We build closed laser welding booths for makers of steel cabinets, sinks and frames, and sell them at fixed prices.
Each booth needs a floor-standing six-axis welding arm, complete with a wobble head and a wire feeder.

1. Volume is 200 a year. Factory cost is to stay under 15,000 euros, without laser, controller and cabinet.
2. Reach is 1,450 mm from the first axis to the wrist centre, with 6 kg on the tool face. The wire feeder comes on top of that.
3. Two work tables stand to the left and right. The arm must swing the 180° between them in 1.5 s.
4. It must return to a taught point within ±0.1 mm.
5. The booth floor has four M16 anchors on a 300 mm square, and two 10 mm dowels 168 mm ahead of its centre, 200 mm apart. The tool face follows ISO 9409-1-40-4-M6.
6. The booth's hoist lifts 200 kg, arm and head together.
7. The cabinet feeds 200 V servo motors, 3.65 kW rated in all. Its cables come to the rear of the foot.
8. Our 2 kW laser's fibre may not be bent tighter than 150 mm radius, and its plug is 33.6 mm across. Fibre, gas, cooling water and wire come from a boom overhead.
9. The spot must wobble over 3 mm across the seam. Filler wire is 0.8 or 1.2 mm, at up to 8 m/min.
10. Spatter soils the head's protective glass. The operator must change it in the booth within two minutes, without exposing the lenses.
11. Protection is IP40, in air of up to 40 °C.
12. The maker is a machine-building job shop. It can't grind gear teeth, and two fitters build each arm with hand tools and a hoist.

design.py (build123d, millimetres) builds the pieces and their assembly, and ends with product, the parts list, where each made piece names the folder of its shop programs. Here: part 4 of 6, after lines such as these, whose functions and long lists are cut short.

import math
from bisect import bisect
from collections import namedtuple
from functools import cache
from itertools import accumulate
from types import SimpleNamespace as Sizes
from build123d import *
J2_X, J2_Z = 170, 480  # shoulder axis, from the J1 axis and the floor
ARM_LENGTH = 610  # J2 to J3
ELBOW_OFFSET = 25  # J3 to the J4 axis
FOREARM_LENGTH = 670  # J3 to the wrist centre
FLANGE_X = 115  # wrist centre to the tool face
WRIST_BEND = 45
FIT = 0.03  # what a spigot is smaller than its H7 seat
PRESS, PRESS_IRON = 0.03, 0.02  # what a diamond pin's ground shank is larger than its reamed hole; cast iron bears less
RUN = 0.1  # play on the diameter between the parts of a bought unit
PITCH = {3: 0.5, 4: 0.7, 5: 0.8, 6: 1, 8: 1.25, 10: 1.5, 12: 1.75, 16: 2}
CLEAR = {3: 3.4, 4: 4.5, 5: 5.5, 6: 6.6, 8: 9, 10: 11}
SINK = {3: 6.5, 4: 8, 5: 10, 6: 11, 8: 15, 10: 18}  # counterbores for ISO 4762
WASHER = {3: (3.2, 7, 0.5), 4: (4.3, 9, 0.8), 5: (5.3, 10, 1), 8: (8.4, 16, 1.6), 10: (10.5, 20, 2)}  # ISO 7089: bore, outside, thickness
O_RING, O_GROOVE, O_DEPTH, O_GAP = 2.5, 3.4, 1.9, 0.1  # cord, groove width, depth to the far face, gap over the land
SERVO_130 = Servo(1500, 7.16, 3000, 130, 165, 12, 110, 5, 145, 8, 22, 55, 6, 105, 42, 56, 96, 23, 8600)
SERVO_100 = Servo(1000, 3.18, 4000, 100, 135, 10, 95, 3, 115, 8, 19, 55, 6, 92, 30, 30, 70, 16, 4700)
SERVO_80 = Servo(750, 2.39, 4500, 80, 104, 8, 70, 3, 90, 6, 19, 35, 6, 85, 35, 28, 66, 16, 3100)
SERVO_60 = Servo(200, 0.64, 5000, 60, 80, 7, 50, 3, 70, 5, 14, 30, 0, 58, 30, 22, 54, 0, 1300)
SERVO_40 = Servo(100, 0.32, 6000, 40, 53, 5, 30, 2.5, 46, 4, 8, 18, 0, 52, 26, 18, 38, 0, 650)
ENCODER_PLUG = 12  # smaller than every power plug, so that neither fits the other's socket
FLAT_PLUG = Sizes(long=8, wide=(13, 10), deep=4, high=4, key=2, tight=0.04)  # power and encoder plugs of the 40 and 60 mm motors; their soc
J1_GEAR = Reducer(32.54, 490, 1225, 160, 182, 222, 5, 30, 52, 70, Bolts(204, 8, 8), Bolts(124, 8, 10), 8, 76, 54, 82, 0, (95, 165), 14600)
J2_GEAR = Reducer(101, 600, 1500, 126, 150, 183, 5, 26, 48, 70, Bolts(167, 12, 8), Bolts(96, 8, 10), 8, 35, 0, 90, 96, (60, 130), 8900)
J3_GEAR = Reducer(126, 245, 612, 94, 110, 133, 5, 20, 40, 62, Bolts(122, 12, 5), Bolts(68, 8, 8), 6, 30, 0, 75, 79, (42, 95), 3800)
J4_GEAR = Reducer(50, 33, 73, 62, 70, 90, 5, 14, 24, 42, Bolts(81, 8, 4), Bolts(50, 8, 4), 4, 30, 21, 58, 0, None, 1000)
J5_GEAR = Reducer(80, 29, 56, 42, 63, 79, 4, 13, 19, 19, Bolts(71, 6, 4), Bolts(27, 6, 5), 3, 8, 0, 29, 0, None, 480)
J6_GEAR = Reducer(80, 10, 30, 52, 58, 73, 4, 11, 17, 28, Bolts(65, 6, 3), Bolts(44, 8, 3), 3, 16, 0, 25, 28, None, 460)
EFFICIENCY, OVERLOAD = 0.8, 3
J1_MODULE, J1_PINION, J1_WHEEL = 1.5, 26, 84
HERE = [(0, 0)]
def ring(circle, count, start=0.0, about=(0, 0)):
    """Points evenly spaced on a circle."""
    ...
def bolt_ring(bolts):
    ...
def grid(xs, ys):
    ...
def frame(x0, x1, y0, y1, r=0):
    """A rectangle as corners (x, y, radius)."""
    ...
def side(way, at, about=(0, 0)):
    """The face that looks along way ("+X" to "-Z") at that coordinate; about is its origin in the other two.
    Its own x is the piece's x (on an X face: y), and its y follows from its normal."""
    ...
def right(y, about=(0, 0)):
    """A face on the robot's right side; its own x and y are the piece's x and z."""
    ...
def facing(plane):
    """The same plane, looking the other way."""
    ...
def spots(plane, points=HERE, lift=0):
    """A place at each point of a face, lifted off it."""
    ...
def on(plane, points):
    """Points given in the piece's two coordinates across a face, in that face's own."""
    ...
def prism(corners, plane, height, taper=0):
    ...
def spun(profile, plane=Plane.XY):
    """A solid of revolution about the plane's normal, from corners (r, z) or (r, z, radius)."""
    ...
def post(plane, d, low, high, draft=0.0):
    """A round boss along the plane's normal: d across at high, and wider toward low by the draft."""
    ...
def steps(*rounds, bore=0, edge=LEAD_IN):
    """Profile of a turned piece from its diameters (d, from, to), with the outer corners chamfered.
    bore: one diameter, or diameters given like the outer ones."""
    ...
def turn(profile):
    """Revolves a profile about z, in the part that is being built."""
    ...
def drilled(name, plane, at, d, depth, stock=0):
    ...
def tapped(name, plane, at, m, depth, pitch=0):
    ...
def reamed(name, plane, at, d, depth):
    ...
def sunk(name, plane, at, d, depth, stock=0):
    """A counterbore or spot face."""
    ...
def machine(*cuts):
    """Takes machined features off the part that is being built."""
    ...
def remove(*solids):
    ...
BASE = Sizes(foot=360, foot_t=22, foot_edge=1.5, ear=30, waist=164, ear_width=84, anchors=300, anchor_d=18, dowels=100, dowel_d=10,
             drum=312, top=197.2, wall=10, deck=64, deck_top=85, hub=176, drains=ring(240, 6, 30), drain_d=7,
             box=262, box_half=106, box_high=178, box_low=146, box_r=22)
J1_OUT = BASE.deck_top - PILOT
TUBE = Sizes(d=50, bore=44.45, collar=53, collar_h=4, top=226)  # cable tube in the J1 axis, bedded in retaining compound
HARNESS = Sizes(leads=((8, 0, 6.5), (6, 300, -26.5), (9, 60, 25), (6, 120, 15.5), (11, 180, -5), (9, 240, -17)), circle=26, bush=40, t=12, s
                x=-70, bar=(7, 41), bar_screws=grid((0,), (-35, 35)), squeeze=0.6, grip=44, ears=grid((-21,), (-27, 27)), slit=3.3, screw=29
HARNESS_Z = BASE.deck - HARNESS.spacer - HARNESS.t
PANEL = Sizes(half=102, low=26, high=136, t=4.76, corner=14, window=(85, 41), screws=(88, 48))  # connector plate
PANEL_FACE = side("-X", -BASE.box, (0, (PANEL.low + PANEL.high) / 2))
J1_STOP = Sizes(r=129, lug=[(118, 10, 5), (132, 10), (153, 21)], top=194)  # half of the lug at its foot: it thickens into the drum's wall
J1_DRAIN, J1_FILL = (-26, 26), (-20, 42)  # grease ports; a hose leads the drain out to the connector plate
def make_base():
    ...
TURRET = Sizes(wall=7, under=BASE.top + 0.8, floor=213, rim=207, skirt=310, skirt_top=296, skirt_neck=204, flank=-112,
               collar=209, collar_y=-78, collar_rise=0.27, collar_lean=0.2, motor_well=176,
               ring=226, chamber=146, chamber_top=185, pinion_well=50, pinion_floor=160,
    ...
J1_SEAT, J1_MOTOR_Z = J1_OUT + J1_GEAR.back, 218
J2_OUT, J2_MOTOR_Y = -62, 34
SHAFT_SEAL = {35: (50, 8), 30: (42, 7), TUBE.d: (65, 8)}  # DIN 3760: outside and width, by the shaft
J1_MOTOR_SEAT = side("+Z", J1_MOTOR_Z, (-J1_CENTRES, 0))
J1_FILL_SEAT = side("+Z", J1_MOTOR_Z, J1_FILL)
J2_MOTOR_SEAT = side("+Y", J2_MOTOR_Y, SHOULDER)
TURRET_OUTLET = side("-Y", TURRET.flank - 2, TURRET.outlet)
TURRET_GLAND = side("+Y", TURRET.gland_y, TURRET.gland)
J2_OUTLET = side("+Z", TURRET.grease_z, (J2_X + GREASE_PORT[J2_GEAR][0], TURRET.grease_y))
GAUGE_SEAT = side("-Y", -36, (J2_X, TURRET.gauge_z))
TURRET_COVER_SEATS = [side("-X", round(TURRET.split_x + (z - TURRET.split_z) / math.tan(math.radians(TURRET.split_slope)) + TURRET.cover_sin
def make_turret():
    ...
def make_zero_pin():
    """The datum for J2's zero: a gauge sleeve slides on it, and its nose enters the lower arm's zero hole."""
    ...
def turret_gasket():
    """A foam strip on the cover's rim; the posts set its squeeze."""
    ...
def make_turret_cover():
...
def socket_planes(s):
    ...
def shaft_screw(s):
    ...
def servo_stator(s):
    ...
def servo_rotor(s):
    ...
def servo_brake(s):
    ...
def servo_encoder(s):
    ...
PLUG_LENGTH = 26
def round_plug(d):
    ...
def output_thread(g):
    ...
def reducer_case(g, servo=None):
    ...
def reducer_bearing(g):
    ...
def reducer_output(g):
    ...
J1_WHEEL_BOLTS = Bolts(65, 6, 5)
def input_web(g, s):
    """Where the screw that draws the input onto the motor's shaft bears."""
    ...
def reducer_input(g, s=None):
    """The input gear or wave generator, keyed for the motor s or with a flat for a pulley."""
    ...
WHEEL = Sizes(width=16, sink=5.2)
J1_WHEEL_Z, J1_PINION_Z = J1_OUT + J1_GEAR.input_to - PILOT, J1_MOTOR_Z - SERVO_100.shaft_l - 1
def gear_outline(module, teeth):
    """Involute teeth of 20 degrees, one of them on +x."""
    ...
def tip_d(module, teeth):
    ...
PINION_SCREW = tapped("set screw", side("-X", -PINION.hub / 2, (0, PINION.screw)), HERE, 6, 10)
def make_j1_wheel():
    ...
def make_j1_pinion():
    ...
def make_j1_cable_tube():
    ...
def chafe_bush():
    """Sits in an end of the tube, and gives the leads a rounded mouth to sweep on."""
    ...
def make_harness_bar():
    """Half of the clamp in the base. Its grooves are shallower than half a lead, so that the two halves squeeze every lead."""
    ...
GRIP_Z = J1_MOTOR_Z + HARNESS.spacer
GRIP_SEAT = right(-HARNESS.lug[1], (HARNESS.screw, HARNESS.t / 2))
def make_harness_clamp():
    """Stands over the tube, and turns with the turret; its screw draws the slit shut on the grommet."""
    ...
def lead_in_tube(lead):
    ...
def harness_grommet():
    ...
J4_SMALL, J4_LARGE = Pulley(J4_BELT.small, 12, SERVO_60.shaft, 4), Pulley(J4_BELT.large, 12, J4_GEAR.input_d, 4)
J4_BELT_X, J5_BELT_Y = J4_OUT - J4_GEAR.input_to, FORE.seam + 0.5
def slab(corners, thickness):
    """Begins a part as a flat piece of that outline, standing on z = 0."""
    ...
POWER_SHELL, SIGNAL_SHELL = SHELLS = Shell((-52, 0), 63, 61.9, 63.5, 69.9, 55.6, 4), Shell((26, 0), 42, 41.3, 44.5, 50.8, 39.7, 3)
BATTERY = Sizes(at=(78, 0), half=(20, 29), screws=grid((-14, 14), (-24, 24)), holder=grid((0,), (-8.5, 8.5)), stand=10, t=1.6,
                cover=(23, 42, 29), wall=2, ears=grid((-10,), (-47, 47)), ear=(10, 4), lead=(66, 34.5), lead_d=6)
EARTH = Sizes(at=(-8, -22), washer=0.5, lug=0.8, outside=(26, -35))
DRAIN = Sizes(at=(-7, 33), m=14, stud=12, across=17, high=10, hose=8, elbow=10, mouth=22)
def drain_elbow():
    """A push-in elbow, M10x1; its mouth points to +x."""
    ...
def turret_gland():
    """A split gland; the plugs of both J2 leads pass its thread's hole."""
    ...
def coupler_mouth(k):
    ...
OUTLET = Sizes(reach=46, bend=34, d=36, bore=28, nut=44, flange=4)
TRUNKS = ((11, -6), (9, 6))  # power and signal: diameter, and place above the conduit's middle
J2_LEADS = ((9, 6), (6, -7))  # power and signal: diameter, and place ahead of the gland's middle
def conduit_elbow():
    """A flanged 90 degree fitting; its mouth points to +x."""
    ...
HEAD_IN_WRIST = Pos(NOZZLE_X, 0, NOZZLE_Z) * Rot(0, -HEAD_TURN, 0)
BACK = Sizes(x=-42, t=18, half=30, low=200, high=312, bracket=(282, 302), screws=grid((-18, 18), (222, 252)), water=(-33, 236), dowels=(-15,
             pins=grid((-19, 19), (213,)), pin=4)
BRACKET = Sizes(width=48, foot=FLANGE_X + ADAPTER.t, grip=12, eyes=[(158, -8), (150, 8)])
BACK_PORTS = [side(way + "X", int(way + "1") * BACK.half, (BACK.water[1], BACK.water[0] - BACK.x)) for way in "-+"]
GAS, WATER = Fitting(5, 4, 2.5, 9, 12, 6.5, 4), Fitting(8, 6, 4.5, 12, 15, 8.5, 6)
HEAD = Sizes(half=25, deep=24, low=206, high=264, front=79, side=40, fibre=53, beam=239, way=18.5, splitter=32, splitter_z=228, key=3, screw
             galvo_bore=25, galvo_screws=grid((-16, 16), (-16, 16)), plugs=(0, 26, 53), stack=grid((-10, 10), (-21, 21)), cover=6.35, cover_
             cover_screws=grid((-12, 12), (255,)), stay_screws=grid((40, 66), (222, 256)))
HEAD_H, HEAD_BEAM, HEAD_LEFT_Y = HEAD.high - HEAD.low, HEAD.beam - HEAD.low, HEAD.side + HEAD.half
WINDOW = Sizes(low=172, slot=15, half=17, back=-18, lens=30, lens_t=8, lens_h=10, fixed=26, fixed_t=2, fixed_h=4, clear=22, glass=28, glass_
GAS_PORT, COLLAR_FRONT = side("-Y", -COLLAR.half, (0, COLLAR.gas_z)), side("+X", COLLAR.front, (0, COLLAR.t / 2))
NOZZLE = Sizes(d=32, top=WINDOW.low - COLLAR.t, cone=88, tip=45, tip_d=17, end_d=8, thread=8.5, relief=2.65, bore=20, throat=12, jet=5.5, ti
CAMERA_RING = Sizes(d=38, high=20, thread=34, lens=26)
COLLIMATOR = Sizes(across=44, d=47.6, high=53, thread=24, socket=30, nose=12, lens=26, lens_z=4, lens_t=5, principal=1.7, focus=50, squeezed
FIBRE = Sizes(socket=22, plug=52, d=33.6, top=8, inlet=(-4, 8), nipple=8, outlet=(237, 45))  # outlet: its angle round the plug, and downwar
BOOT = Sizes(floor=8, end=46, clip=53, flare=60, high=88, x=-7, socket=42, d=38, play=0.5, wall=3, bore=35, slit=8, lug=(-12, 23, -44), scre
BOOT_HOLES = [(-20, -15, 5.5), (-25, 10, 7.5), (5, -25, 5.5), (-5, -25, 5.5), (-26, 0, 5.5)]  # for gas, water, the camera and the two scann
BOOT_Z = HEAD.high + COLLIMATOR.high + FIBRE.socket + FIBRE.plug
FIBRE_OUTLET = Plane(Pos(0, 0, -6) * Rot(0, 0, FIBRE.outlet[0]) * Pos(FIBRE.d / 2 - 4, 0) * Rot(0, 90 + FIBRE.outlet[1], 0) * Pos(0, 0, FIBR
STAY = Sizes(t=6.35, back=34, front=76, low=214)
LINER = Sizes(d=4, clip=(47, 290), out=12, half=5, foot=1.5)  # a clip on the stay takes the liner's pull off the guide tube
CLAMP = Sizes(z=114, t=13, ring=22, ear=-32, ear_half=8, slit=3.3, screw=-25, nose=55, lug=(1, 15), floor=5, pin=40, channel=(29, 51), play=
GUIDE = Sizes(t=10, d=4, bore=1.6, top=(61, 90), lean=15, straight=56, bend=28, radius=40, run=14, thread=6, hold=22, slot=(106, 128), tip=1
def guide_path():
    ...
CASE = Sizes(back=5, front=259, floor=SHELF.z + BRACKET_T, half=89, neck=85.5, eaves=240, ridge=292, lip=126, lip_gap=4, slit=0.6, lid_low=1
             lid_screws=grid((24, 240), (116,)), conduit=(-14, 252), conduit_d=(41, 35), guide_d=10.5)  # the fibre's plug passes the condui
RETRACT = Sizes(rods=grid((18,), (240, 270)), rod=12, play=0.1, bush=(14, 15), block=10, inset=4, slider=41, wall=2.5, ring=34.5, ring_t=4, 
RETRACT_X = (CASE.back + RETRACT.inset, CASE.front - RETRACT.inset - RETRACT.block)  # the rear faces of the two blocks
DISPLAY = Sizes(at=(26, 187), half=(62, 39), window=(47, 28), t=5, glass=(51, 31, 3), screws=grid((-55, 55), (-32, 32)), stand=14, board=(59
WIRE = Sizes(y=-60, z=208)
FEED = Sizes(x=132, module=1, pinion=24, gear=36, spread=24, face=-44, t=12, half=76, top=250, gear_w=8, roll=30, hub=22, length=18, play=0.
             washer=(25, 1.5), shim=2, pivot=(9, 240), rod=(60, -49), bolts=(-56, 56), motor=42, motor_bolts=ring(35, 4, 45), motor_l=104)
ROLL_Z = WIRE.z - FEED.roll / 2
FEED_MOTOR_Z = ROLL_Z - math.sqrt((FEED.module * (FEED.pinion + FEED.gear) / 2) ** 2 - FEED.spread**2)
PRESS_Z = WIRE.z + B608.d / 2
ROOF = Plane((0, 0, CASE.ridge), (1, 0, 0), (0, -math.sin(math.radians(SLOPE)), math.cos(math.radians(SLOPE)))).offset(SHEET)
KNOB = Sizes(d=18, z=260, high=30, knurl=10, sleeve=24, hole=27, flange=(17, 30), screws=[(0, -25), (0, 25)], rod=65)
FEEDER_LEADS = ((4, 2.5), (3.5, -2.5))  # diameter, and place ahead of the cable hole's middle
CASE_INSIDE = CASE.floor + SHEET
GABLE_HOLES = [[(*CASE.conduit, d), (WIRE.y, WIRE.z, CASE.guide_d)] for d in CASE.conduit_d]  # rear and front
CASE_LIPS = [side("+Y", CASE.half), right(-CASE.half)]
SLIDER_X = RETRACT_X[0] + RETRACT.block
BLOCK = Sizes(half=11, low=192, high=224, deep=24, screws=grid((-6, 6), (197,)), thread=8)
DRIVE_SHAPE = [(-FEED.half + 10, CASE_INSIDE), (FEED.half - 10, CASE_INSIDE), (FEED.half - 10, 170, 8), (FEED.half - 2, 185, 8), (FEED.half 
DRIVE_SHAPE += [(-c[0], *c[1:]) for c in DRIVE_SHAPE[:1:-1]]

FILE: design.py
DRIVE_FACE = side("+Z", FEED.t)
GUIDE_SCREWS = [(way * FEED.rod[0] + x, y) for way in (-1, 1) for x, y in BLOCK.screws]
FEED_MOTOR_SCREWS = [(x, FEED_MOTOR_Z + y) for x, y in FEED.motor_bolts]
ROLL_AXLES, ARM_PIVOTS = grid((-FEED.spread, FEED.spread), (ROLL_Z,)), grid((-FEED.pivot[0], FEED.pivot[0]), FEED.pivot[1:])
DRIVE_CUTS = [reamed("motor pilot", DRIVE_FACE, [(0, FEED_MOTOR_Z)], 22, FEED.t + 1),
              sunk("motor counterbores", DRIVE_FACE, FEED_MOTOR_SCREWS, SINK[3], 6), drilled("motor holes", DRIVE_FACE, FEED_MOTOR_SCREWS, CLEAR[3], FEED.t + 1),
              tapped("axle threads", DRIVE_FACE, ROLL_AXLES + ARM_PIVOTS, 6, FEED.t + 2), drilled("guide block holes", DRIVE_FACE, GUIDE_SCREWS, CLEAR[4], FEED.t + 1)]
DRIVE_FEET = tapped("foot threads", side("-Y", CASE_INSIDE, (0, FEED.t / 2)), grid(FEED.bolts, (0,)), 5, 14)


def make_drive_plate():
    with BuildPart() as part:
        slab(DRIVE_SHAPE, FEED.t)
        machine(*DRIVE_CUTS, DRIVE_FEET)
    return part.part


BLOCK_SHAPE = frame(-BLOCK.half, BLOCK.half, BLOCK.low, BLOCK.high, 2)
BLOCK_CUTS = [tapped("screw threads", side("-Z", 0), on(side("-Z", 0), BLOCK.screws), 4, 10)]
BLOCK_CROSS = [tapped("guide thread", side("+X", BLOCK.half, (WIRE.z, FEED.face - WIRE.y)), HERE, BLOCK.thread, 2 * BLOCK.half + 3),
               tapped("rod thread", side("+Y", BLOCK.high, (0, FEED.face - FEED.rod[1])), HERE, 5, 12)]


@cache
def make_guide_block():
    with BuildPart() as part:
        slab(BLOCK_SHAPE, BLOCK.deep)
        machine(*BLOCK_CUTS, *BLOCK_CROSS)
    return part.part


# A wire guide reaches through its block to the rolls, and takes the liner; z = 0 is its shoulder on the block.
LEAD = Sizes(head=12, head_h=7, nose=6.2, reach=32, thread=14, wire=2, liner=4.1, socket=-10, edge=0.4)
LEAD_PROFILE = steps((LEAD.nose, -LEAD.reach, -LEAD.thread), (BLOCK.thread, -LEAD.thread, -2), (BLOCK.thread - 1.8, -2, 0), (LEAD.head, 0, LEAD.head_h), edge=LEAD.edge)[:-2]
LEAD_PROFILE += [(LEAD.liner / 2 + LEAD.edge, LEAD.head_h), (LEAD.liner / 2, LEAD.head_h - LEAD.edge), (LEAD.liner / 2, LEAD.socket), (LEAD.wire / 2, LEAD.socket - 0.63),
                 (LEAD.wire / 2, LEAD.edge - LEAD.reach), (LEAD.wire / 2 + LEAD.edge, -LEAD.reach)]


@cache
def make_wire_guide():
    with BuildPart() as part:
        turn(LEAD_PROFILE)
    return part.part


# A feed roll is a ring of the usual 30 x 22 x 10, keyed on its gear's hub. The wire lies on the flanks of a V and stands proud of the rim:
# by 0.3 in the groove for 1.2 wire, and by 0.2 in that for 0.8, which comes into line when the ring is turned over.
GROOVE = Sizes(angle=40, floor=0.5, depths=(0.7, 1.4), key=3, key_h=1.3)
GROOVE_AT, ROLL_W = FEED.face - FEED.play - WIRE.y - FEED.gear_w, FEED.length - FEED.gear_w
ROLL_GROOVES = list(zip((ROLL_W - GROOVE_AT, GROOVE_AT), GROOVE.depths))
ROLL_PROFILE = steps((FEED.roll, 0, ROLL_W), bore=FEED.hub, edge=0.3)
ROLL_KEYWAY = frame(0, FEED.hub / 2 + GROOVE.key_h, -GROOVE.key / 2 - 0.05, GROOVE.key / 2 + 0.05)
FEED_GEAR_PROFILE = steps((tip_d(FEED.module, FEED.gear), 0, FEED.gear_w), (FEED.hub - RUN, FEED.gear_w, FEED.length), bore=FEED.bush, edge=0.3)
ROLL_KEY = drilled("key's hole", side("+X", (FEED.hub - RUN) / 2, (0, FEED.gear_w + ROLL_W / 2)), HERE, GROOVE.key, (FEED.hub - FEED.bush) / 2 + 1)
FEED_PINION = Sizes(hub=17, length=16, screw=12)
FEED_PINION_PROFILE = steps((tip_d(FEED.module, FEED.pinion), 0, FEED.gear_w), (FEED_PINION.hub, FEED.gear_w, FEED_PINION.length), bore=FEED.axle + 0.02, edge=0.3)
FEED_PINION_SCREW = tapped("set screw", side("+X", FEED_PINION.hub / 2, (0, FEED_PINION.screw)), HERE, 4, 7)


@cache
def make_feed_gear():
    with BuildPart() as part:
        turn(FEED_GEAR_PROFILE)
        extrude(gear_outline(FEED.module, FEED.gear), FEED.length, dir=(0, 0, 1), mode=Mode.INTERSECT)
        machine(ROLL_KEY)
    return part.part


@cache
def make_feed_roll():
    rim, floor = FEED.roll / 2, GROOVE.floor / 2
    with BuildPart() as part:
        turn(ROLL_PROFILE)
        for z, depth in ROLL_GROOVES:
            mouth = floor + (depth + 1) * math.tan(math.radians(GROOVE.angle / 2))
            remove(spun([(rim - depth, z - floor), (rim + 1, z - mouth), (rim + 1, z + mouth), (rim - depth, z + floor)]))
        remove(prism(ROLL_KEYWAY, Plane.XY, ROLL_W))
    return part.part


def make_feed_pinion():
    with BuildPart() as part:
        turn(FEED_PINION_PROFILE)
        extrude(gear_outline(FEED.module, FEED.pinion), FEED_PINION.length, dir=(0, 0, 1), mode=Mode.INTERSECT)
        machine(FEED_PINION_SCREW)
    return part.part


# A pressure arm: its pivot is the origin and its tail points to +x. Turned over, it serves the other roll.
LEVER = Sizes(t=9.7, shoulder=10, lift=6, roll=(FEED.spread - FEED.pivot[0], PRESS_Z - FEED.pivot[1]), rod=FEED.rod[0] - FEED.pivot[0], low=-12, high=-2, hole=7)
LEVER_SHAPE = [(-7.5, 8, 7), (-7.5, -6, 5), (LEVER.roll[0] - 8, -27.5, 4), (LEVER.roll[0] + 8, -27.5, 4), (LEVER.roll[0] + 16, LEVER.low, 5), (LEVER.rod + 8, LEVER.low, 2),
               (LEVER.rod + 8, LEVER.high, 2), (30, LEVER.high, 10), (8, 8, 8)]
LEVER_CUTS = [reamed("pivot", side("+Z", LEVER.t), HERE, FEED.axle, LEVER.t + 1), tapped("roll thread", side("+Z", LEVER.t), [LEVER.roll], 8, LEVER.t + 2.5)]
LEVER_EYE = drilled("rod hole", side("+Y", LEVER.high, (LEVER.rod, LEVER.t / 2)), HERE, LEVER.hole, LEVER.high - LEVER.low + 1)


@cache
def make_pressure_arm():
    with BuildPart() as part:
        slab(LEVER_SHAPE, LEVER.t)
        machine(*LEVER_CUTS, LEVER_EYE)
    return part.part


# With 1.2 mm wire in the groove each spring gives 35 N, and its roll presses with 120 N.
SPRING = Sizes(wire=1.2, d=10, coils=6, free=28, z=FEED.pivot[1] + LEVER.high)
SPRING_L = KNOB.z - SPRING.z
KNOB_PROFILE = steps((KNOB.d, 0, KNOB.high), edge=0.8)
KNOB_THREAD = tapped("rod thread", side("-Z", 0), HERE, 5, 22)

@cache
def make_pressure_spring():
    with BuildPart() as part:
        turn(frame(SPRING.d / 2 - SPRING.wire, SPRING.d / 2, 0, SPRING_L))
    return part.part


@cache
def make_pressure_knob():
    with BuildPart() as part:
        turn(KNOB_PROFILE)
        machine(KNOB_THREAD)
    return part.part


FEED_MOTOR = "planetary gear motor 42 mm, 24 V 30 W, 150 rpm, with encoder"


def feed_motor():
    with BuildPart() as part:
        turn(steps((FEED.motor - 6, -FEED.motor_l, -40), (FEED.motor, -40, 0), (22 - FIT, 0, 3), bore=[(0, -FEED.motor_l, -21), (14, -21, -16.7), (FEED.axle + RUN, -16.7, 3)]))
        remove(*[post(Plane(at), 3, -8, 0) for at in spots(Plane.XY, FEED.motor_bolts)])
    return part.part


def feed_motor_shaft():
    with BuildPart() as part:
        turn(steps((13, -20.7, -17), (FEED.axle, -17, 28), edge=0.3))
        remove(flat_or_key(FEED.axle, 0, 12, 28))
    return part.part


@cache
def lock_nut(m, across, high):
    with BuildPart() as part:
        add(hexagon(across, Plane.XY, high))
        remove(post(Plane.XY, m, 0, high))
    return part.part


# ---------------------------------------------------------------- where everything stands
FLIP = Rot(180, 0, 0)
FLOOR = Rot(0, 0, -90)
ARM_AT = FLOOR * Pos(J2_X, 0, J2_Z)
ELBOW_AT = ARM_AT * Pos(0, 0, ARM_LENGTH)
FORE_AT = ELBOW_AT * Pos(FOREARM_LENGTH, 0, ELBOW_OFFSET)
WRIST_AT = FORE_AT * Rot(0, WRIST_BEND, 0)
HEAD_AT = WRIST_AT * HEAD_IN_WRIST


def at(link, plane, turned=0):
    """The place of a face that is given in a link's frame."""
    return link * plane.location * Rot(0, 0, turned)


def each(place, points, z=0, turned=Location()):
    return [place * Pos(x, y, z) * turned for x, y in points]


def behind(motor, servo):
    """The four screws of a motor's flange."""
    return each(motor, ring(servo.circle, 4, 45), -servo.flange, FLIP)


def seated(place, cut, tip):
    """The top of a set screw in its hole, whose tip stands at that radius."""
    return place * Plane(cut.plane.z_dir * tip + Vector(0, 0, cut.plane.origin.Z), z_dir=cut.plane.z_dir).location


def way(place, direction=(0, 0, 1)):
    return [round(v, 6) for v in (place * Pos(*direction)).position - place.position]


def point(place, *where):
    return [round(v, 2) for v in (place * Pos(*where)).position]


J1_AT = at(FLOOR, side("-Z", J1_OUT))
J2_AT = at(ARM_AT, right(J2_OUT))
J3_AT = at(ELBOW_AT, right(J3_OUT))
J4_AT = at(ELBOW_AT, side("+X", J4_OUT, (0, ELBOW_OFFSET)))
J5_AT, J5_CASE_AT = at(WRIST_AT, right(J5_OUT)), at(FORE_AT, right(J5_OUT), 30)
J6_AT, J6_CASE_AT = at(WRIST_AT, side("+X", J6_OUT), -90), at(WRIST_AT, side("+X", J6_OUT))
J1_MOTOR_AT = at(FLOOR, facing(J1_MOTOR_SEAT))
J2_MOTOR_AT = at(FLOOR, facing(J2_MOTOR_SEAT), -135)
J3_MOTOR_AT = at(ELBOW_AT, facing(J3_MOTOR_SEAT))
J4_PLATE_AT = at(ELBOW_AT, side("+X", J4_MOTOR.x, (J4_MOTOR.y, ELBOW_OFFSET)))
J4_MOTOR_AT = J4_PLATE_AT * Rot(0, 0, 180)
J5_MOTOR_AT = at(FORE_AT, J5_LEDGE, 180)
J6_MOTOR_AT = at(WRIST_AT, side("+X", J6_OUT - J6_GEAR.motor), 180)
J1_ROTOR_AT = J1_MOTOR_AT * Rot(0, 0, 180 / J1_PINION)
J1_WHEEL_AT, J1_PINION_AT = FLOOR * Pos(0, 0, J1_WHEEL_Z), J1_ROTOR_AT * Pos(0, 0, J1_MOTOR_Z - J1_PINION_Z) * FLIP
J4_LARGE_AT, J4_SMALL_AT = J4_AT * Pos(0, 0, -J4_GEAR.input_to), J4_MOTOR_AT * Pos(0, 0, J4_BELT_X + J4_SMALL.width - J4_MOTOR.x) * FLIP
J5_PULLEYS_AT = [J5_CASE_AT * Pos(0, 0, J5_OUT - J5_BELT_Y) * FLIP, J5_MOTOR_AT * Pos(0, 0, SERVO_40.shaft_l) * FLIP]
JOURNAL_AT, CAP_AT = at(WRIST_AT, right(-J5_OUT)), at(FORE_AT, right(-J5_SEAT))
PANEL_AT = at(FLOOR, PANEL_FACE)
TOOL_AT = at(WRIST_AT, side("+X", FLANGE_X), 90)
BRACKET_AT, BACK_AT, BODY_AT = at(WRIST_AT, right(BRACKET.width / 2)), at(HEAD_AT, side("+X", BACK.x)), HEAD_AT * Pos(0, 0, HEAD.low)
COLLIMATOR_AT, HOUSING_AT = HEAD_AT * Pos(HEAD.fibre, HEAD.side, HEAD.high), HEAD_AT * Pos(0, 0, WINDOW.low)
SOCKET_AT, LENS_AT = COLLIMATOR_AT * Pos(0, 0, COLLIMATOR.high), HEAD_AT * Pos(0, 0, HEAD.high + CAMERA_RING.high)
BOOT_AT, STAY_AT = HEAD_AT * Pos(HEAD.fibre, HEAD.side, BOOT_Z), at(HEAD_AT, right(HEAD_LEFT_Y + STAY.t))
COLLAR_AT, CLAMP_AT, SLIDE_AT = HEAD_AT * Pos(0, 0, NOZZLE.top), HEAD_AT * Pos(0, 0, CLAMP.z), at(HEAD_AT, right(GUIDE.t / 2))
GAS_AT, WATER_AT = at(COLLAR_AT, GAS_PORT, 90), [at(BACK_AT, face) for face in BACK_PORTS]
GUIDE_AT = at(HEAD_AT, right(0))
LINER_CLIP_AT = STAY_AT * Pos(*LINER.clip) * FLIP
GUIDE_ENDS = [at(GUIDE_AT, Plane(guide_path() @ end, z_dir=(guide_path() % end) * (2 * end - 1))) for end in (0, 1)]
DRIVE_AT = at(ELBOW_AT, right(FEED.face + FEED.t, (FEED.x, 0)))
FEED_MOTOR_AT = DRIVE_AT * Pos(0, FEED_MOTOR_Z)
FEED_PINION_AT = FEED_MOTOR_AT * Pos(0, 0, FEED.t + FEED.play)
MESH = math.degrees(math.atan2(ROLL_Z - FEED_MOTOR_Z, FEED.spread)) * (1 + FEED.pinion / FEED.gear) + 180 / FEED.gear
ROLLS_AT = [DRIVE_AT * Pos(x, y, FEED.t + FEED.play) * Rot(0, 0, math.copysign(MESH, x)) for x, y in ROLL_AXLES]
LEVERS_AT = [DRIVE_AT * Pos(*ARM_PIVOTS[0], FEED.t + LEVER.t) * Rot(0, 180, 0), DRIVE_AT * Pos(*ARM_PIVOTS[1], FEED.t)]
PRESS_AT = each(DRIVE_AT, grid((-FEED.spread, FEED.spread), (PRESS_Z,)), FEED.t + LEVER.t + FEED.shim)
RODS = [(FEED.x + x, FEED.rod[1]) for x in (-FEED.rod[0], FEED.rod[0])]
LEADS_AT = [at(ELBOW_AT, side(k + "X", FEED.x + int(k + "1") * (FEED.rod[0] + BLOCK.half), (WIRE.y, WIRE.z))) for k in "-+"]
GABLES_AT, LINERS_AT = ([at(ELBOW_AT, side(k, x, hole[:2])) for k, x in (("-X", CASE.back), ("+X", CASE.front))] for hole in GABLE_HOLES[0])
LIP_SCREWS_AT = [p for lip in CASE_LIPS for p in each(at(ELBOW_AT, lip), on(lip, CASE.lid_screws))]
ROD_BLOCKS_AT, SLIDER_AT = [at(ELBOW_AT, side("+X", x)) for x in RETRACT_X], at(ELBOW_AT, side("+X", SLIDER_X))
DRAIN_AT, LEAD_CLIP_AT = at(FLOOR, side("-Z", BASE.deck, J1_DRAIN), -135), at(FORE_AT, right(-FORE.seam, LEAD_CLIP.at))
SPOUT_AT = at(ELBOW_AT, side("+X", SPOUT_X - ELBOW.grip, (-ELBOW.pad - ELBOW.spout[0], ELBOW.inlet[1])))
COUPLERS_AT = [at(ELBOW_AT, COUPLER_PAD), at(ELBOW_AT, COUPLER_PAD.offset(COUPLER.t)), at(FORE_AT, right(-FORE.seam, COUPLER.forearm))]
LEAD_PLUGS_AT = [[at(place, coupler_mouth(k)) for place in COUPLERS_AT] for k in (0, 1)]
EARTH_AT = PANEL_AT * Pos(*EARTH.at) * Rot(0, 180, 0)
HARNESS_AT, GRIP_AT = FLOOR * Pos(HARNESS.x, 0, HARNESS_Z), FLOOR * Pos(0, 0, GRIP_Z)
DISPLAY_AT, ROOF_AT = at(ELBOW_AT, side("+X", CASE.front, DISPLAY.at)), at(ELBOW_AT, ROOF)
PLUGS_AT = {axis: [at(motor, face) for face in socket_planes(s)] for axis, s, motor in
            (("J1", SERVO_100, J1_MOTOR_AT), ("J2", SERVO_130, J2_MOTOR_AT), ("J3", SERVO_80, J3_MOTOR_AT),
             ("J4", SERVO_60, J4_MOTOR_AT), ("J5", SERVO_40, J5_MOTOR_AT), ("J6", SERVO_40, J6_MOTOR_AT))}
UP, DOWN, AHEAD, BACKWARD, LEFT, RIGHT = (way(FLOOR, d) for d in ((0, 0, 1), (0, 0, -1), (1, 0, 0), (-1, 0, 0), (0, 1, 0), (0, -1, 0)))
TOOL_OUT, TOOL_IN = way(TOOL_AT), way(TOOL_AT * FLIP)
BEAM_UP, BEAM_DOWN, HEAD_AHEAD, HEAD_BACK = (way(HEAD_AT, d) for d in ((0, 0, 1), (0, 0, -1), (1, 0, 0), (-1, 0, 0)))
ROOF_UP, ROOF_DOWN = way(ROOF_AT), way(ROOF_AT * FLIP)
GUIDE_UP, GUIDE_DOWN, TIP_OUT = way(GUIDE_ENDS[0]), way(GUIDE_ENDS[0] * FLIP), way(GUIDE_ENDS[1])


# ---------------------------------------------------------------- words of the parts list
def copies(name, count):
    return [f"{name}-{k + 1}" for k in range(count)]


def pin_pair(joint):
    """A round dowel places a joint of the head, and a diamond pin sets its angle."""
    return [f"{joint} dowel-1", f"{joint} diamond pin-1"]


def made(material, finish, *names, **more):
    return {name: {"folder": name.lower().replace(" ", "_"), "material": material, "finish": finish, **more} for name in names}


def bought(what, *names, **more):
    return {name: {"bought": what, **more} for name in names}


def thread(m, start, end, points=HERE, pitch=0, male=False):
    return [{"male": male, "d": m, "pitch": pitch or PITCH[m], "from": [x, y, start], "to": [x, y, end]} for x, y in points]


def stud(m, length, pitch=0):
    return thread(m, 0, -length, pitch=pitch, male=True)


def threads_of(*cuts):
    """The tapped holes among machined features."""
    return [{"male": False, "d": c.d, "pitch": c.pitch, "from": list(c.plane.from_local_coords((x, y, 0))), "to": list(c.plane.from_local_coords((x, y, -c.depth)))}
            for c in cuts if c.kind == "tap" for x, y in c.at]


MOTOR_PARTS, REDUCER_PARTS = ("stator", "rotor", "brake", "encoder"), ("case", "bearing", "output", "input")


def motor(axis):
    return [f"{axis} motor {part}-1" for part in MOTOR_PARTS]


def reducer(axis):
    return [f"{axis} reducer {part}-1" for part in REDUCER_PARTS]


def plugs(axis):
    return [f"{axis} motor plug-1", f"{axis} encoder plug-1"]


def coupler(k):
    return [f"Lead {part}-{k}" for part in ("coupler", "power plug", "encoder plug")]


def motor_pieces(axis, s, finish):
    what = f"AC servo motor {s.side} mm, 200 V {s.watts} W {s.torque} N m, with 24 V brake and 23-bit absolute encoder"
    pieces = {f"{axis} motor {part}": {"bought": what, "material": "steel", "finish": "steel" if part == "rotor" else finish, "grams": round(share * s.grams)}
              for part, share in zip(MOTOR_PARTS, (0.58, 0.16, 0.21, 0.05))}
    pieces[f"{axis} motor rotor"]["threads"] = thread(shaft_screw(s), s.shaft_l, s.shaft_l - 3 * shaft_screw(s))
    return pieces


def reducer_pieces(axis, g, kind):
    what = f"{kind} reducer, {g.flange_d} mm, {g.ratio}:1, {g.torque} N m"
    shares = (0.62, 0.06, 0.27, 0.05) if g is J5_GEAR else (0.43, 0.03, 0.48, 0.06) if g.motor else (0.39, 0.04, 0.47, 0.1)
    pieces = {f"{axis} reducer {part}": {"bought": what, "material": "steel", "finish": "steel", "grams": round(share * g.grams)}
              for part, share in zip(REDUCER_PARTS, shares)}
    pieces[f"{axis} reducer output"]["threads"] = thread(g.out.m, 0, -output_thread(g), bolt_ring(g.out))
    if g is J1_GEAR:
        pieces["J1 reducer input"]["threads"] = thread(J1_WHEEL_BOLTS.m, -g.input_to, 12 - g.input_to, bolt_ring(J1_WHEEL_BOLTS))
    if g is J6_GEAR:
        pieces["J6 reducer case"]["threads"] = thread(SERVO_40.screw, -g.length, 7 - g.length, ring(SERVO_40.circle, 4, 45))
    return pieces


def put(names, side=None, travel=0, **more):
    return {"put": [names] if isinstance(names, str) else names, **({"from": side, "travel": travel} if side else {}), **more}


def hinge(name, on, moves, place, limits=None):
    return {"name": name, "type": "hinge", "on": on, "moves": moves, "at": point(place, 0, 0, 0), "axis": way(place), **({"range": limits} if limits else {})}


def drive(axis, s, g, stage=1):
    """What motor and gearing give at the joint, within the reducer's ratings."""
    torque = s.torque * g.ratio * stage * EFFICIENCY
    return {"joint": axis, "by": motor(axis)[:2], "rated": int(min(torque, g.torque)), "peak": int(min(OVERLOAD * torque, g.peak)),
            "speed": int(6 * s.rpm / g.ratio / stage), "brake": True}


def geared(follows, axis, ratio):
    return {"follows": follows, "drive": axis, "ratio": ratio, "between": [f"{axis} reducer input-1", f"{axis} reducer output-1"], "unit": True}


# ---------------------------------------------------------------- cables
def cable(d, finish, *runs, most=0):
    """Each run is a body, the frame that its corners are given in, and the corners, which are rounded as widely as their legs allow."""
    corners = [(name, (link * Pos(*p)).position) for name, link, *points in runs for p in points]
    legs = [b[1] - a[1] for a, b in zip(corners, corners[1:])]
    ways = [leg.normalized() for leg in legs]
    turns = [0, *(math.tan(math.radians(a.get_angle(b)) / 2) + 1e-6 for a, b in zip(ways, ways[1:])), 0]
    through = [(*corners[0], ways[0])]
    for k, (name, corner) in enumerate(corners[1:-1], 1):
        radius = min(most or 8 * d, *(0.97 * legs[j].length / (turns[j] + turns[j + 1]) for j in (k - 1, k)))
        back, (a, b) = radius * turns[k], ways[k - 1:k + 1]
        middle = corner + (b - a).normalized() * (math.hypot(radius, back) - radius) if back > 1 else corner
        for p, heading in [(corner - a * back, a), (middle, a + b), (corner + b * back, b)] if back > 1 else [(corner, a + b)]:
            through += [(name, p, heading.normalized())] * ((p - through[-1][1]).length > d)
    through = through[:len(through) - ((corners[-1][1] - through[-1][1]).length < d)] + [(*corners[-1], ways[-1])]
    return {"d": d, "finish": finish, "through": [[name, [round(v, 2) for v in p], [round(v, 4) for v in heading]] for name, p, heading in through]}


def from_connector(k, lead, lane):
    """From the back of a base connector through the clamp under the deck, and up the J1 tube to the turret's clamp."""
    (x, y), (y0, z0), rear = lead_in_tube(lead), (SHELLS[k].at[0] + lane[0], PANEL_FACE.origin.Z + lane[1]), 14 - PANEL.t - BASE.box
    row = HARNESS.leads[lead][2]
    return [("base", FLOOR, (rear, y0, z0), (rear + 35, y0, z0), (-160, y0, HARNESS_Z + 8), (HARNESS.x - 35, row, HARNESS_Z), (HARNESS.x + 15, row, HARNESS_Z), (x, y, HARNESS_Z)),
            ("turret", FLOOR, (x, y, GRIP_Z + HARNESS.t))]


def to_plug(name, plug, straight=30):
    return name, plug, (0, 0, PLUG_LENGTH + straight), (0, 0, PLUG_LENGTH)


def conduit(up=0, short=0):
    """From the turret's fitting through the lower arm to the elbow's spout."""
    x, z = TURRET.outlet
    y, spout = TURRET.flank - 2 - OUTLET.reach, -ELBOW.pad - ELBOW.spout[0]
    return [("turret", FLOOR, (x + OUTLET.bend + 8, y, z + up), (-5 - up / 2, y, z + up)),
            ("arm", ARM_AT, (-30 - up, -162, -95), (-up, -168, 70), (-up, -170, 230), (-up, -153, 355), (-up, -131, 455), (-up, -112, 530)),
            ("elbow", ELBOW_AT, (-up, -128, ELBOW.inlet[1] + up), (95, -128, ELBOW.inlet[1] + up), (175, spout, ELBOW.inlet[1] + up), (SPOUT_X - short, spout, ELBOW.inlet[1] + up))]


def trunk(lead, up, y):
    """From the turret's clamp round the J1 motor to the turret's fitting."""
    (u, v), (x, z) = lead_in_tube(lead), TURRET.outlet
    return "turret", FLOOR, (u, v, 300 + up), (u + 8, y - 20 - up, 322 + 2 * up), (-66, y - 10 - up, z + 28), (x, y + 6, z + up), (x, TURRET.flank - 2 - OUTLET.reach, z + up)


def from_spout(out, up, inside):
    """One lead through the elbow's spout, and along the housing at y = inside."""
    y, z = -ELBOW.pad - ELBOW.spout[0] - out, ELBOW.inlet[1] + up
    return (SPOUT_X, y, z), (ELBOW.inlet[0] + out, y, z), (ELBOW.inlet[0] + out, inside, z)


def to_flat_plug(name, plug, straight):
    return name, plug, (0, 0, FLAT_PLUG.high + straight), (0, 0, FLAT_PLUG.high)


def to_coupler(name, k, n, straight):
    """Into the back of coupler n, at its power (0) or encoder (1) way."""
    return name, LEAD_PLUGS_AT[k][n], (0, 0, -2 * COUPLER.half - straight), (0, 0, -2 * COUPLER.half)


def from_lead_plug(name, k, n, straight):
    return name, LEAD_PLUGS_AT[k][n], (0, 0, COUPLER.plug[2]), (0, 0, COUPLER.plug[2] + straight)


def through_j4(k, n, y, z):
    """In a free loop from a plug inside the elbow's cover round into the J4 tube."""
    loop = 22 + 6 * (1 - n)
    x = COUPLER.elbow[0] - COUPLER.half - COUPLER.plug[2] - loop
    return [from_lead_plug("elbow", k, n, loop), ("elbow", ELBOW_AT, (x, y, ELBOW_OFFSET + z), (J4_OUT - J4_TUBE.length, y, ELBOW_OFFSET + z))]


def round_j5(k, z, x):
    """From the clip once round the J5 axis under the right cover, and into the journal: the coil opens and closes as J5 turns."""
    low, clip, y, wider = LEAD_CLIP.at[1] + LEAD_CLIP.leads[k][1], -FORE.seam - LEAD_CLIP.over, -55.8, 5 * (1 - k)
    return [("forearm", FORE_AT, (-214, clip, low), (-100, clip, low), (-50, y, low), (18 + wider, y, low), (18 + wider, y, 29 + wider), (-32 - wider, y, 29 + wider), (-32 - wider, y, z), (x, y, z)),
            ("wrist", PLUGS_AT["J6"][k], (0, 0, FLAT_PLUG.high))]


def from_boot(k, *corners):
    """From the conduit's end, down through the boot and a hole in its floor."""
    x, y, _ = BOOT_HOLES[k]
    return ("head", BOOT_AT, *[(BOOT.x + (x - BOOT.x) / 3, y / 3, z) for z in (BOOT.end, BOOT.end - 8)], (x, y, 14), (x, y, -24)), ("head", HEAD_AT, *corners)


POWER, SIGNAL, BLACK = "orange rubber", "green rubber", "black rubber"
WRIST_LEADS = ((4.5, POWER), (4, SIGNAL))
OVERHEAD = [("elbow", ELBOW_AT, (355, *CASE.conduit), (484, -2, 188)), ("forearm", ELBOW_AT, (622, 100, 268)), ("head", ELBOW_AT, (754, 62, 268)), ("head", BOOT_AT, (BOOT.x, 0, BOOT.high + 72))]

# Rails from the cabinet, each fused there. Its two-channel stop circuit drops the first three, and opens the laser's interlock.
# Through the power connector (22 contacts of 23 A, 24 of 13 A, and one of 46 A for earth):
#   200 V three-phase from six inverters, rated/peak: J1 6/18 A, J2 9/27 A, J3 4.5/14 A, J4 1.6/5 A, J5 and J6 1/3 A each.
#     Each phase of J2 has two 23 A contacts, of J1 and J3 one, and of J4 to J6 one of 13 A. The motors' plugs bear 30 A at J2, 20 A at J1 and J3, and 6 A.
#     J1 (4 x 1.5 mm2) and J2 (4 x 2.5 mm2) have a lead each; J3 to J6 share the power trunk and leave it as single leads at the elbow; those of J5 and J6 go on from 6 A couplers.
#     Each lead has an earth core to its motor's frame; the earth contact goes to the plate's inner earth screw, and the outer one takes the booth's bond.
#   24 V 4 A for the six brakes, one output each, on a pair in each motor's power lead.
#   24 V 3 A for the feed motor, on a pair in the power trunk: it alone feeds the feeder board's H-bridge, so that no program can run the wire after a stop.
# Through the signal connector (37 contacts):
#   5 V 1 A and serial data for the six encoders, in the green leads and the signal trunk; 3.3 V from the battery board while the power is off.
#   24 V 0.2 A and an RS-422 link for the feeder board's controller and display, in the signal trunk.
# From the laser's own cabinet, in the bend-limiting conduit that glides through the feeder:
#   the fibre, with the pair that breaks the interlock when its plug is out; gas; water in 6 mm hose, through the fibre plug, then the back plate, and back;
#   +-15 V 4 A and the angles for the two scanners, and 12 V 0.2 A for the camera.
# That conduit hangs in a loop from the booth's boom, which takes up what the wrist gives back; it and the liner from the wire's spool begin at the feeder's rear wall
# Through J1, J4 and J5 the leads are loose fine-stranded cores in a greased braid. Every plug passes the holes on its way, and the bushes and grommets there are split.
CABLES = [
    cable(8, POWER, *from_connector(0, 0, (-8, -7)), ("turret", FLOOR, (*lead_in_tube(0), 289), (88, -62, 289)), to_plug("turret", PLUGS_AT["J1"][0], 86)),
    cable(6, SIGNAL, *from_connector(1, 1, (-8, -7)), ("turret", FLOOR, (*lead_in_tube(1), 292), (48, -18, 312)), to_plug("turret", PLUGS_AT["J1"][1], 62)),
    *[cable(d, finish, *from_connector(k, 2 + k, (8, -7)),
            ("turret", FLOOR, (*lead_in_tube(2 + k), 286 + 10 * k), *[(TURRET.gland[0] + x, y, TURRET.gland[1]) for y in (56 + 10 * k, 186 + 27 * k)]), to_plug("turret", PLUGS_AT["J2"][k], 32))
      for k, ((d, x), finish) in enumerate(zip(J2_LEADS, (POWER, SIGNAL)))],
    *[cable(d, finish, *from_connector(k, 4 + k, (0, 7)), trunk(4 + k, up, -66), *conduit(up), most=8 * CONDUIT_D)
      for k, ((d, up), finish) in enumerate(zip(TRUNKS, (POWER, SIGNAL)))],
    cable(CONDUIT_D, BLACK, *conduit(short=ELBOW.grip)),
    cable(2, "red rubber", ("base", PANEL_AT, (BATTERY.at[0], 25, 18), (BATTERY.at[0], 25, 27), (*BATTERY.lead, 27), (*BATTERY.lead, -30), (*SIGNAL_SHELL.at, -30), (*SIGNAL_SHELL.at, PANEL.t - 14))),
    cable(DRAIN.hose, "#d8d8d0 plastic", ("base", DRAIN_AT, (DRAIN.mouth - 12, 0, DRAIN.elbow), (80, 0, DRAIN.elbow)), ("base", PANEL_AT, (*DRAIN.at, -100), (*DRAIN.at, PANEL.t - DRAIN.stud + 8))),
    cable(3, "#b8c400 rubber", ("base", PANEL_AT, (*POWER_SHELL.at, PANEL.t - 14), (*POWER_SHELL.at, -36)), ("base", EARTH_AT, (0, 6.2, 36), (0, 6.2, 8))),
    cable(6, POWER, ("elbow", ELBOW_AT, *from_spout(7, -7, -34), (HOOD_LEADS[0][0], -34, HOOD_LEADS[0][1]), (HOOD_LEADS[0][0], 136.5, HOOD_LEADS[0][1])), to_plug("elbow", PLUGS_AT["J3"][0], 12)),
    cable(5, SIGNAL, ("elbow", ELBOW_AT, *from_spout(7, 7, -34), (HOOD_LEADS[1][0], -34, HOOD_LEADS[1][1]), (HOOD_LEADS[1][0], 168, HOOD_LEADS[1][1])), to_plug("elbow", PLUGS_AT["J3"][1], 16)),
    cable(5, POWER, ("elbow", ELBOW_AT, *from_spout(7, 0, -34)), to_flat_plug("elbow", PLUGS_AT["J4"][0], 59)),
    cable(4, SIGNAL, ("elbow", ELBOW_AT, *from_spout(1, 0, -41)), to_flat_plug("elbow", PLUGS_AT["J4"][1], 69)),
    *[cable(d, finish, ("elbow", ELBOW_AT, *from_spout(*lane), (x, -30, 44), (x, 0, 56), (x, 0, 140), *corners))
      for d, finish, lane, x, corners in ((4, BLACK, (1, 11, -41), ELBOW.feeder_hole + FEEDER_LEADS[0][1], [(205, 0, 158), (233, 0, 158)]),
                                          (3.5, SIGNAL, (-5, 6, -47), ELBOW.feeder_hole + FEEDER_LEADS[1][1], [(200, 28, 216), (233, 28, 216)]))],
    cable(4, BLACK, ("elbow", ELBOW_AT, (233, 58, 160), (190, 58, 160), (175, 58, FEED_MOTOR_Z), (FEED.x + FEED.motor / 2 - 3, 58, FEED_MOTOR_Z))),
    *[cable(*WRIST_LEADS[k], ("elbow", ELBOW_AT, *from_spout(out, up, COUPLER.pad - ELBOW.pad + (n + 0.5) * COUPLER.t)), to_coupler("elbow", k, n, 8))
      for k, n, out, up in ((0, 0, -5, -6), (1, 0, -5, 0), (0, 1, 1, -6), (1, 1, 1, 5.5))],
    *[cable(*WRIST_LEADS[k], *through_j4(k, 0, 3, z), ("forearm", FORE_AT, (-292, 3, z)), to_flat_plug("forearm", PLUGS_AT["J5"][k], 32)) for k, z in enumerate((-3, 3))],
    *[cable(*WRIST_LEADS[k], *through_j4(k, 1, -3, z), ("forearm", FORE_AT, (-305, -3, z)), to_coupler("forearm", k, 2, 22)) for k, z in enumerate((-3, 3))],
    *[cable(*WRIST_LEADS[k], from_lead_plug("forearm", k, 2, 8), *round_j5(k, z, x), most=5 * WRIST_LEADS[k][0]) for k, (z, x) in enumerate(((-3, 1), (3, -1)))],
    cable(HEAD_CONDUIT_D, BLACK, ("elbow", ELBOW_AT, (CASE.back - 30, *CASE.conduit)), ("slider", SLIDER_AT, (*CASE.conduit, -RETRACT.collar[1] / 2)),
          ("elbow", ELBOW_AT, (CASE.front + 16, *CASE.conduit)), *OVERHEAD, ("head", BOOT_AT, (BOOT.x, 0, BOOT.high), (BOOT.x, 0, BOOT.end))),
    cable(7, "yellow rubber", ("head", BOOT_AT, (0, 0, BOOT.end), (0, 0, FIBRE.top))),
    cable(GAS.hose, "#6b1420 rubber", *from_boot(0, (33, -36, 292)), ("head", GAS_AT, (58, 0, GAS.axis), (12, 0, GAS.axis))),
    cable(WATER.hose, "#9a9a9a rubber", ("head", BOOT_AT, (*FIBRE.inlet, BOOT.end), (*FIBRE.inlet, FIBRE.top + FIBRE.nipple))),
    cable(WATER.hose, "#9a9a9a rubber", ("head", at(BOOT_AT, FIBRE_OUTLET), (0, 0, 0), (0, 0, 16)), ("head", HEAD_AT, (30, -32, 316)), ("head", WATER_AT[0], (58, 0, WATER.axis), (12, 0, WATER.axis))),
    cable(WATER.hose, "#9a9a9a rubber", *from_boot(1, (-10, 50, 338)), ("head", WATER_AT[1], (72, 0, WATER.axis), (12, 0, WATER.axis))),
    cable(3, BLACK, *from_boot(2, (23, 8, BOOT_Z - 28))),
    cable(3, "#9a9a9a rubber", *from_boot(3, (HEAD.fibre, -4, 300), (HEAD.fibre, -4, HEAD.beam + 18))),
    cable(3, "#9a9a9a rubber", *from_boot(4, (0, HEAD.side - 4, HEAD.high + 70), (0, HEAD.side - 4, HEAD.high + 47))),
    cable(4, BLACK, ("elbow", ELBOW_AT, (CASE.back - 7, WIRE.y, WIRE.z), (FEED.x - FEED.rod[0] - BLOCK.half, WIRE.y, WIRE.z))),
    # The wire's liner hangs free of the conduit, in a bow of its own: 915 lie between the feeder and the clip on the stay, and no pose needs more than 790
    cable(LINER.d, BLACK, ("elbow", ELBOW_AT, (FEED.x + FEED.rod[0] + BLOCK.half, WIRE.y, WIRE.z), (330, WIRE.y, WIRE.z), (450, 42, 192)), ("forearm", ELBOW_AT, (582, 142, 272)),
          ("head", ELBOW_AT, (730, 100, 262)), ("head", BOOT_AT, (-8, 38, 130)), ("head", LINER_CLIP_AT, (LINER.out, -105, LINER.d), (LINER.out, 100, LINER.d)),
          ("head", GUIDE_ENDS[0], (0, 0, 60), (0, 0, 18)), most=150),
]


if __name__ == "__main__":
    assembly = Compound(children=[
        FLOOR * make_base(),  # Base-1
        FLOOR * Pos(0, 0, J1_OUT) * make_j1_cable_tube(),  # J1 cable tube-1
        J1_AT * Pos(J1_GEAR.out.circle / 2, 0) * FLIP * diamond_pin(8, 16, PRESS_IRON),  # J1 dowel-1
        *[p * chafe_bush() for p in [at(FLOOR, side("-Z", BASE.deck)), at(FLOOR, side("+Z", TUBE.top))]],  # J1 cable bush
        *[p * round_part((BASE.drain_d + 0.4, -8, -3.5)) for p in each(FLOOR, BASE.drains, BASE.deck_top - 4)],  # Base plug
        *[p * make_harness_bar() for p in [HARNESS_AT, HARNESS_AT * Rot(0, 180, 0)]],  # Harness bar
        *[p * round_part((HARNESS.spacer_d, 0, HARNESS.spacer), bore=WASHER[5][0], edge=0.3) for p in each(HARNESS_AT, HARNESS.bar_screws, HARNESS.t) + each(GRIP_AT, HARNESS.ears, -HARNESS.spacer)],  # Harness spacer
        *[p * cap_screw(5, 65) for p in each(HARNESS_AT, HARNESS.bar_screws, -HARNESS.t, FLIP)],  # Harness bar screw
        GRIP_AT * make_harness_clamp(),  # Harness clamp-1

        GRIP_AT * harness_grommet(),  # Harness grommet-1
        at(GRIP_AT, GRIP_SEAT) * cap_screw(4, 16),  # Harness pinch screw-1
        *[p * cap_screw(5, 55) for p in each(GRIP_AT, HARNESS.ears, HARNESS.t)],  # Harness clamp screw
        DRAIN_AT * drain_elbow(),  # J1 drain elbow-1
        FLOOR * make_turret(),  # Turret-1
        at(FLOOR, side("-Z", TURRET.chamber_top + SHAFT_SEAL[TUBE.d][1])) * shaft_seal(TUBE.d),  # J1 seal-1
        at(FLOOR, side("-Z", TURRET.under, (J1_STOP.r, 0))) * stop_pin(),  # J1 stop-1
        J1_AT * reducer_case(J1_GEAR),  # J1 reducer case-1
        J1_AT * reducer_bearing(J1_GEAR),  # J1 reducer bearing-1
        J1_AT * reducer_output(J1_GEAR),  # J1 reducer output-1
        J1_AT * reducer_input(J1_GEAR),  # J1 reducer input-1
        J1_WHEEL_AT * make_j1_wheel(),  # J1 wheel-1
        *[p * cap_screw(5, 16) for p in each(J1_WHEEL_AT, bolt_ring(J1_WHEEL_BOLTS), WHEEL.width - WHEEL.sink)],  # J1 wheel screw
        J1_AT * Pos(0, 0, O_DEPTH / 2 - O_GAP - J1_GEAR.length) * o_ring(J1_GEAR.seal[1]),  # J1 case O-ring-1
        J1_AT * Pos(0, 0, -O_DEPTH / 2) * o_ring(J1_GEAR.seal[0]),  # J1 output O-ring-1
        *[p * cap_screw(8, 40) for p in each(J1_AT, bolt_ring(J1_GEAR.case), -J1_GEAR.front)],  # J1 case screw
        *[p * cap_screw(10, 35) for p in each(J1_AT, bolt_ring(J1_GEAR.out), J1_OUT - BASE.deck)],  # J1 output screw
        at(FLOOR, J1_FILL_SEAT) * screw_plug(),  # J1 grease plug-1
        J1_MOTOR_AT * servo_stator(SERVO_100),  # J1 motor stator-1
        J1_ROTOR_AT * servo_rotor(SERVO_100),  # J1 motor rotor-1
        J1_MOTOR_AT * servo_brake(SERVO_100),  # J1 motor brake-1
        J1_MOTOR_AT * servo_encoder(SERVO_100),  # J1 motor encoder-1
        J1_MOTOR_AT * Pos(0, 0, SERVO_100.pilot_h + O_GAP - O_DEPTH / 2) * o_ring(SERVO_100.pilot - 15),  # J1 motor O-ring-1
        J1_PINION_AT * make_j1_pinion(),  # J1 pinion-1
        seated(J1_PINION_AT, PINION_SCREW, SERVO_100.shaft / 2 + 6) * set_screw(6, 6),  # J1 pinion screw-1
        *[p * cap_screw(8, 20) for p in behind(J1_MOTOR_AT, SERVO_100)],  # J1 motor screw
        PLUGS_AT["J1"][0] * round_plug(SERVO_100.plug),  # J1 motor plug-1
        PLUGS_AT["J1"][1] * round_plug(ENCODER_PLUG),  # J1 encoder plug-1
        J2_MOTOR_AT * Pos(0, 0, SERVO_130.pilot_h + O_GAP) * shaft_seal(J2_GEAR.input_d),  # J2 seal-1
        J2_AT * reducer_case(J2_GEAR),  # J2 reducer case-1
        J2_AT * reducer_bearing(J2_GEAR),  # J2 reducer bearing-1
        J2_AT * reducer_output(J2_GEAR),  # J2 reducer output-1
        J2_MOTOR_AT * Pos(0, 0, J2_GEAR.motor) * reducer_input(J2_GEAR, SERVO_130),  # J2 reducer input-1
        J2_AT * Pos(0, 0, O_DEPTH / 2 - O_GAP - J2_GEAR.length) * o_ring(J2_GEAR.seal[1]),  # J2 case O-ring-1
        J2_AT * Pos(0, 0, -O_DEPTH / 2) * o_ring(J2_GEAR.seal[0]),  # J2 output O-ring-1
        J2_AT * Pos(J2_GEAR.out.circle / 2, 0) * FLIP * diamond_pin(8, 16),  # J2 dowel-1
        *[p * cap_screw(8, 40) for p in each(J2_AT, bolt_ring(J2_GEAR.case), -J2_GEAR.front)],  # J2 case screw
        J2_MOTOR_AT * servo_stator(SERVO_130),  # J2 motor stator-1
        J2_MOTOR_AT * servo_rotor(SERVO_130),  # J2 motor rotor-1
        J2_MOTOR_AT * servo_brake(SERVO_130),  # J2 motor brake-1
        J2_MOTOR_AT * servo_encoder(SERVO_130),  # J2 motor encoder-1
        J2_MOTOR_AT * Pos(0, 0, SERVO_130.pilot_h + O_GAP - O_DEPTH / 2) * o_ring(SERVO_130.pilot - 15),  # J2 motor O-ring-1
        *[p * cap_screw(8, 25) for p in behind(J2_MOTOR_AT, SERVO_130)],  # J2 motor screw
        PLUGS_AT["J2"][0] * round_plug(SERVO_130.plug),  # J2 motor plug-1
        PLUGS_AT["J2"][1] * round_plug(ENCODER_PLUG),  # J2 encoder plug-1
        J2_AT * Pos(0, 0, input_web(J2_GEAR, SERVO_130)) * cap_screw(6, 20),  # J2 shaft screw-1
        at(FLOOR, GAUGE_SEAT) * make_zero_pin(),  # Zero pin-1
        at(FLOOR, J2_OUTLET) * screw_plug(),  # J2 outlet plug-1
        at(FLOOR, TURRET_GLAND) * turret_gland(),  # Turret gland-1
        at(FLOOR, TURRET_OUTLET) * conduit_elbow(),  # Conduit elbow-1
        *[p * cap_screw(4, 12) for p in each(at(FLOOR, TURRET_OUTLET), TURRET.outlet_screws, OUTLET.flange)],  # Conduit elbow screw
        FLOOR * make_turret_cover(),  # Turret cover-1
        FLOOR * turret_gasket(),  # Turret gasket-1
        *[at(FLOOR, seat.offset(TURRET.cover_clamp)) * cap_screw(5, 12) for seat in TURRET_COVER_SEATS],  # Turret cover screw
        ARM_AT * make_lower_arm(),  # Lower arm-1
        *[p * washer(10) for p in each(J2_AT, bolt_ring(J2_GEAR.out), ARM.floor)],  # J2 output washer
        *[p * cap_screw(10, 35) for p in each(J2_AT, bolt_ring(J2_GEAR.out), ARM.floor + WASHER[10][2])],  # J2 output screw
        *[at(ARM_AT, hole.plane) * round_part((7.4, -8, -3.5)) for hole in ARM_CLAMP_HOLES],  # Arm plug
        ELBOW_AT * make_elbow_housing(),  # Elbow housing-1
        J3_MOTOR_AT * Pos(0, 0, SERVO_80.pilot_h + O_GAP) * shaft_seal(J3_GEAR.input_d),  # J3 seal-1
        J3_AT * reducer_case(J3_GEAR),  # J3 reducer case-1
        J3_AT * reducer_bearing(J3_GEAR),  # J3 reducer bearing-1
        J3_AT * reducer_output(J3_GEAR),  # J3 reducer output-1
        J3_AT * reducer_input(J3_GEAR, SERVO_80),  # J3 reducer input-1
        J3_AT * Pos(0, 0, O_DEPTH / 2 - O_GAP - J3_GEAR.length) * o_ring(J3_GEAR.seal[1]),  # J3 case O-ring-1
        J3_AT * Pos(0, 0, -O_DEPTH / 2) * o_ring(J3_GEAR.seal[0]),  # J3 output O-ring-1
        J3_AT * Pos(J3_GEAR.out.circle / 2, 0) * FLIP * diamond_pin(6, 12),  # J3 dowel-1
        *[p * cap_screw(5, 30) for p in each(J3_AT, bolt_ring(J3_GEAR.case), -J3_GEAR.front)],  # J3 case screw
        J3_MOTOR_AT * servo_stator(SERVO_80),  # J3 motor stator-1
        J3_MOTOR_AT * servo_rotor(SERVO_80),  # J3 motor rotor-1
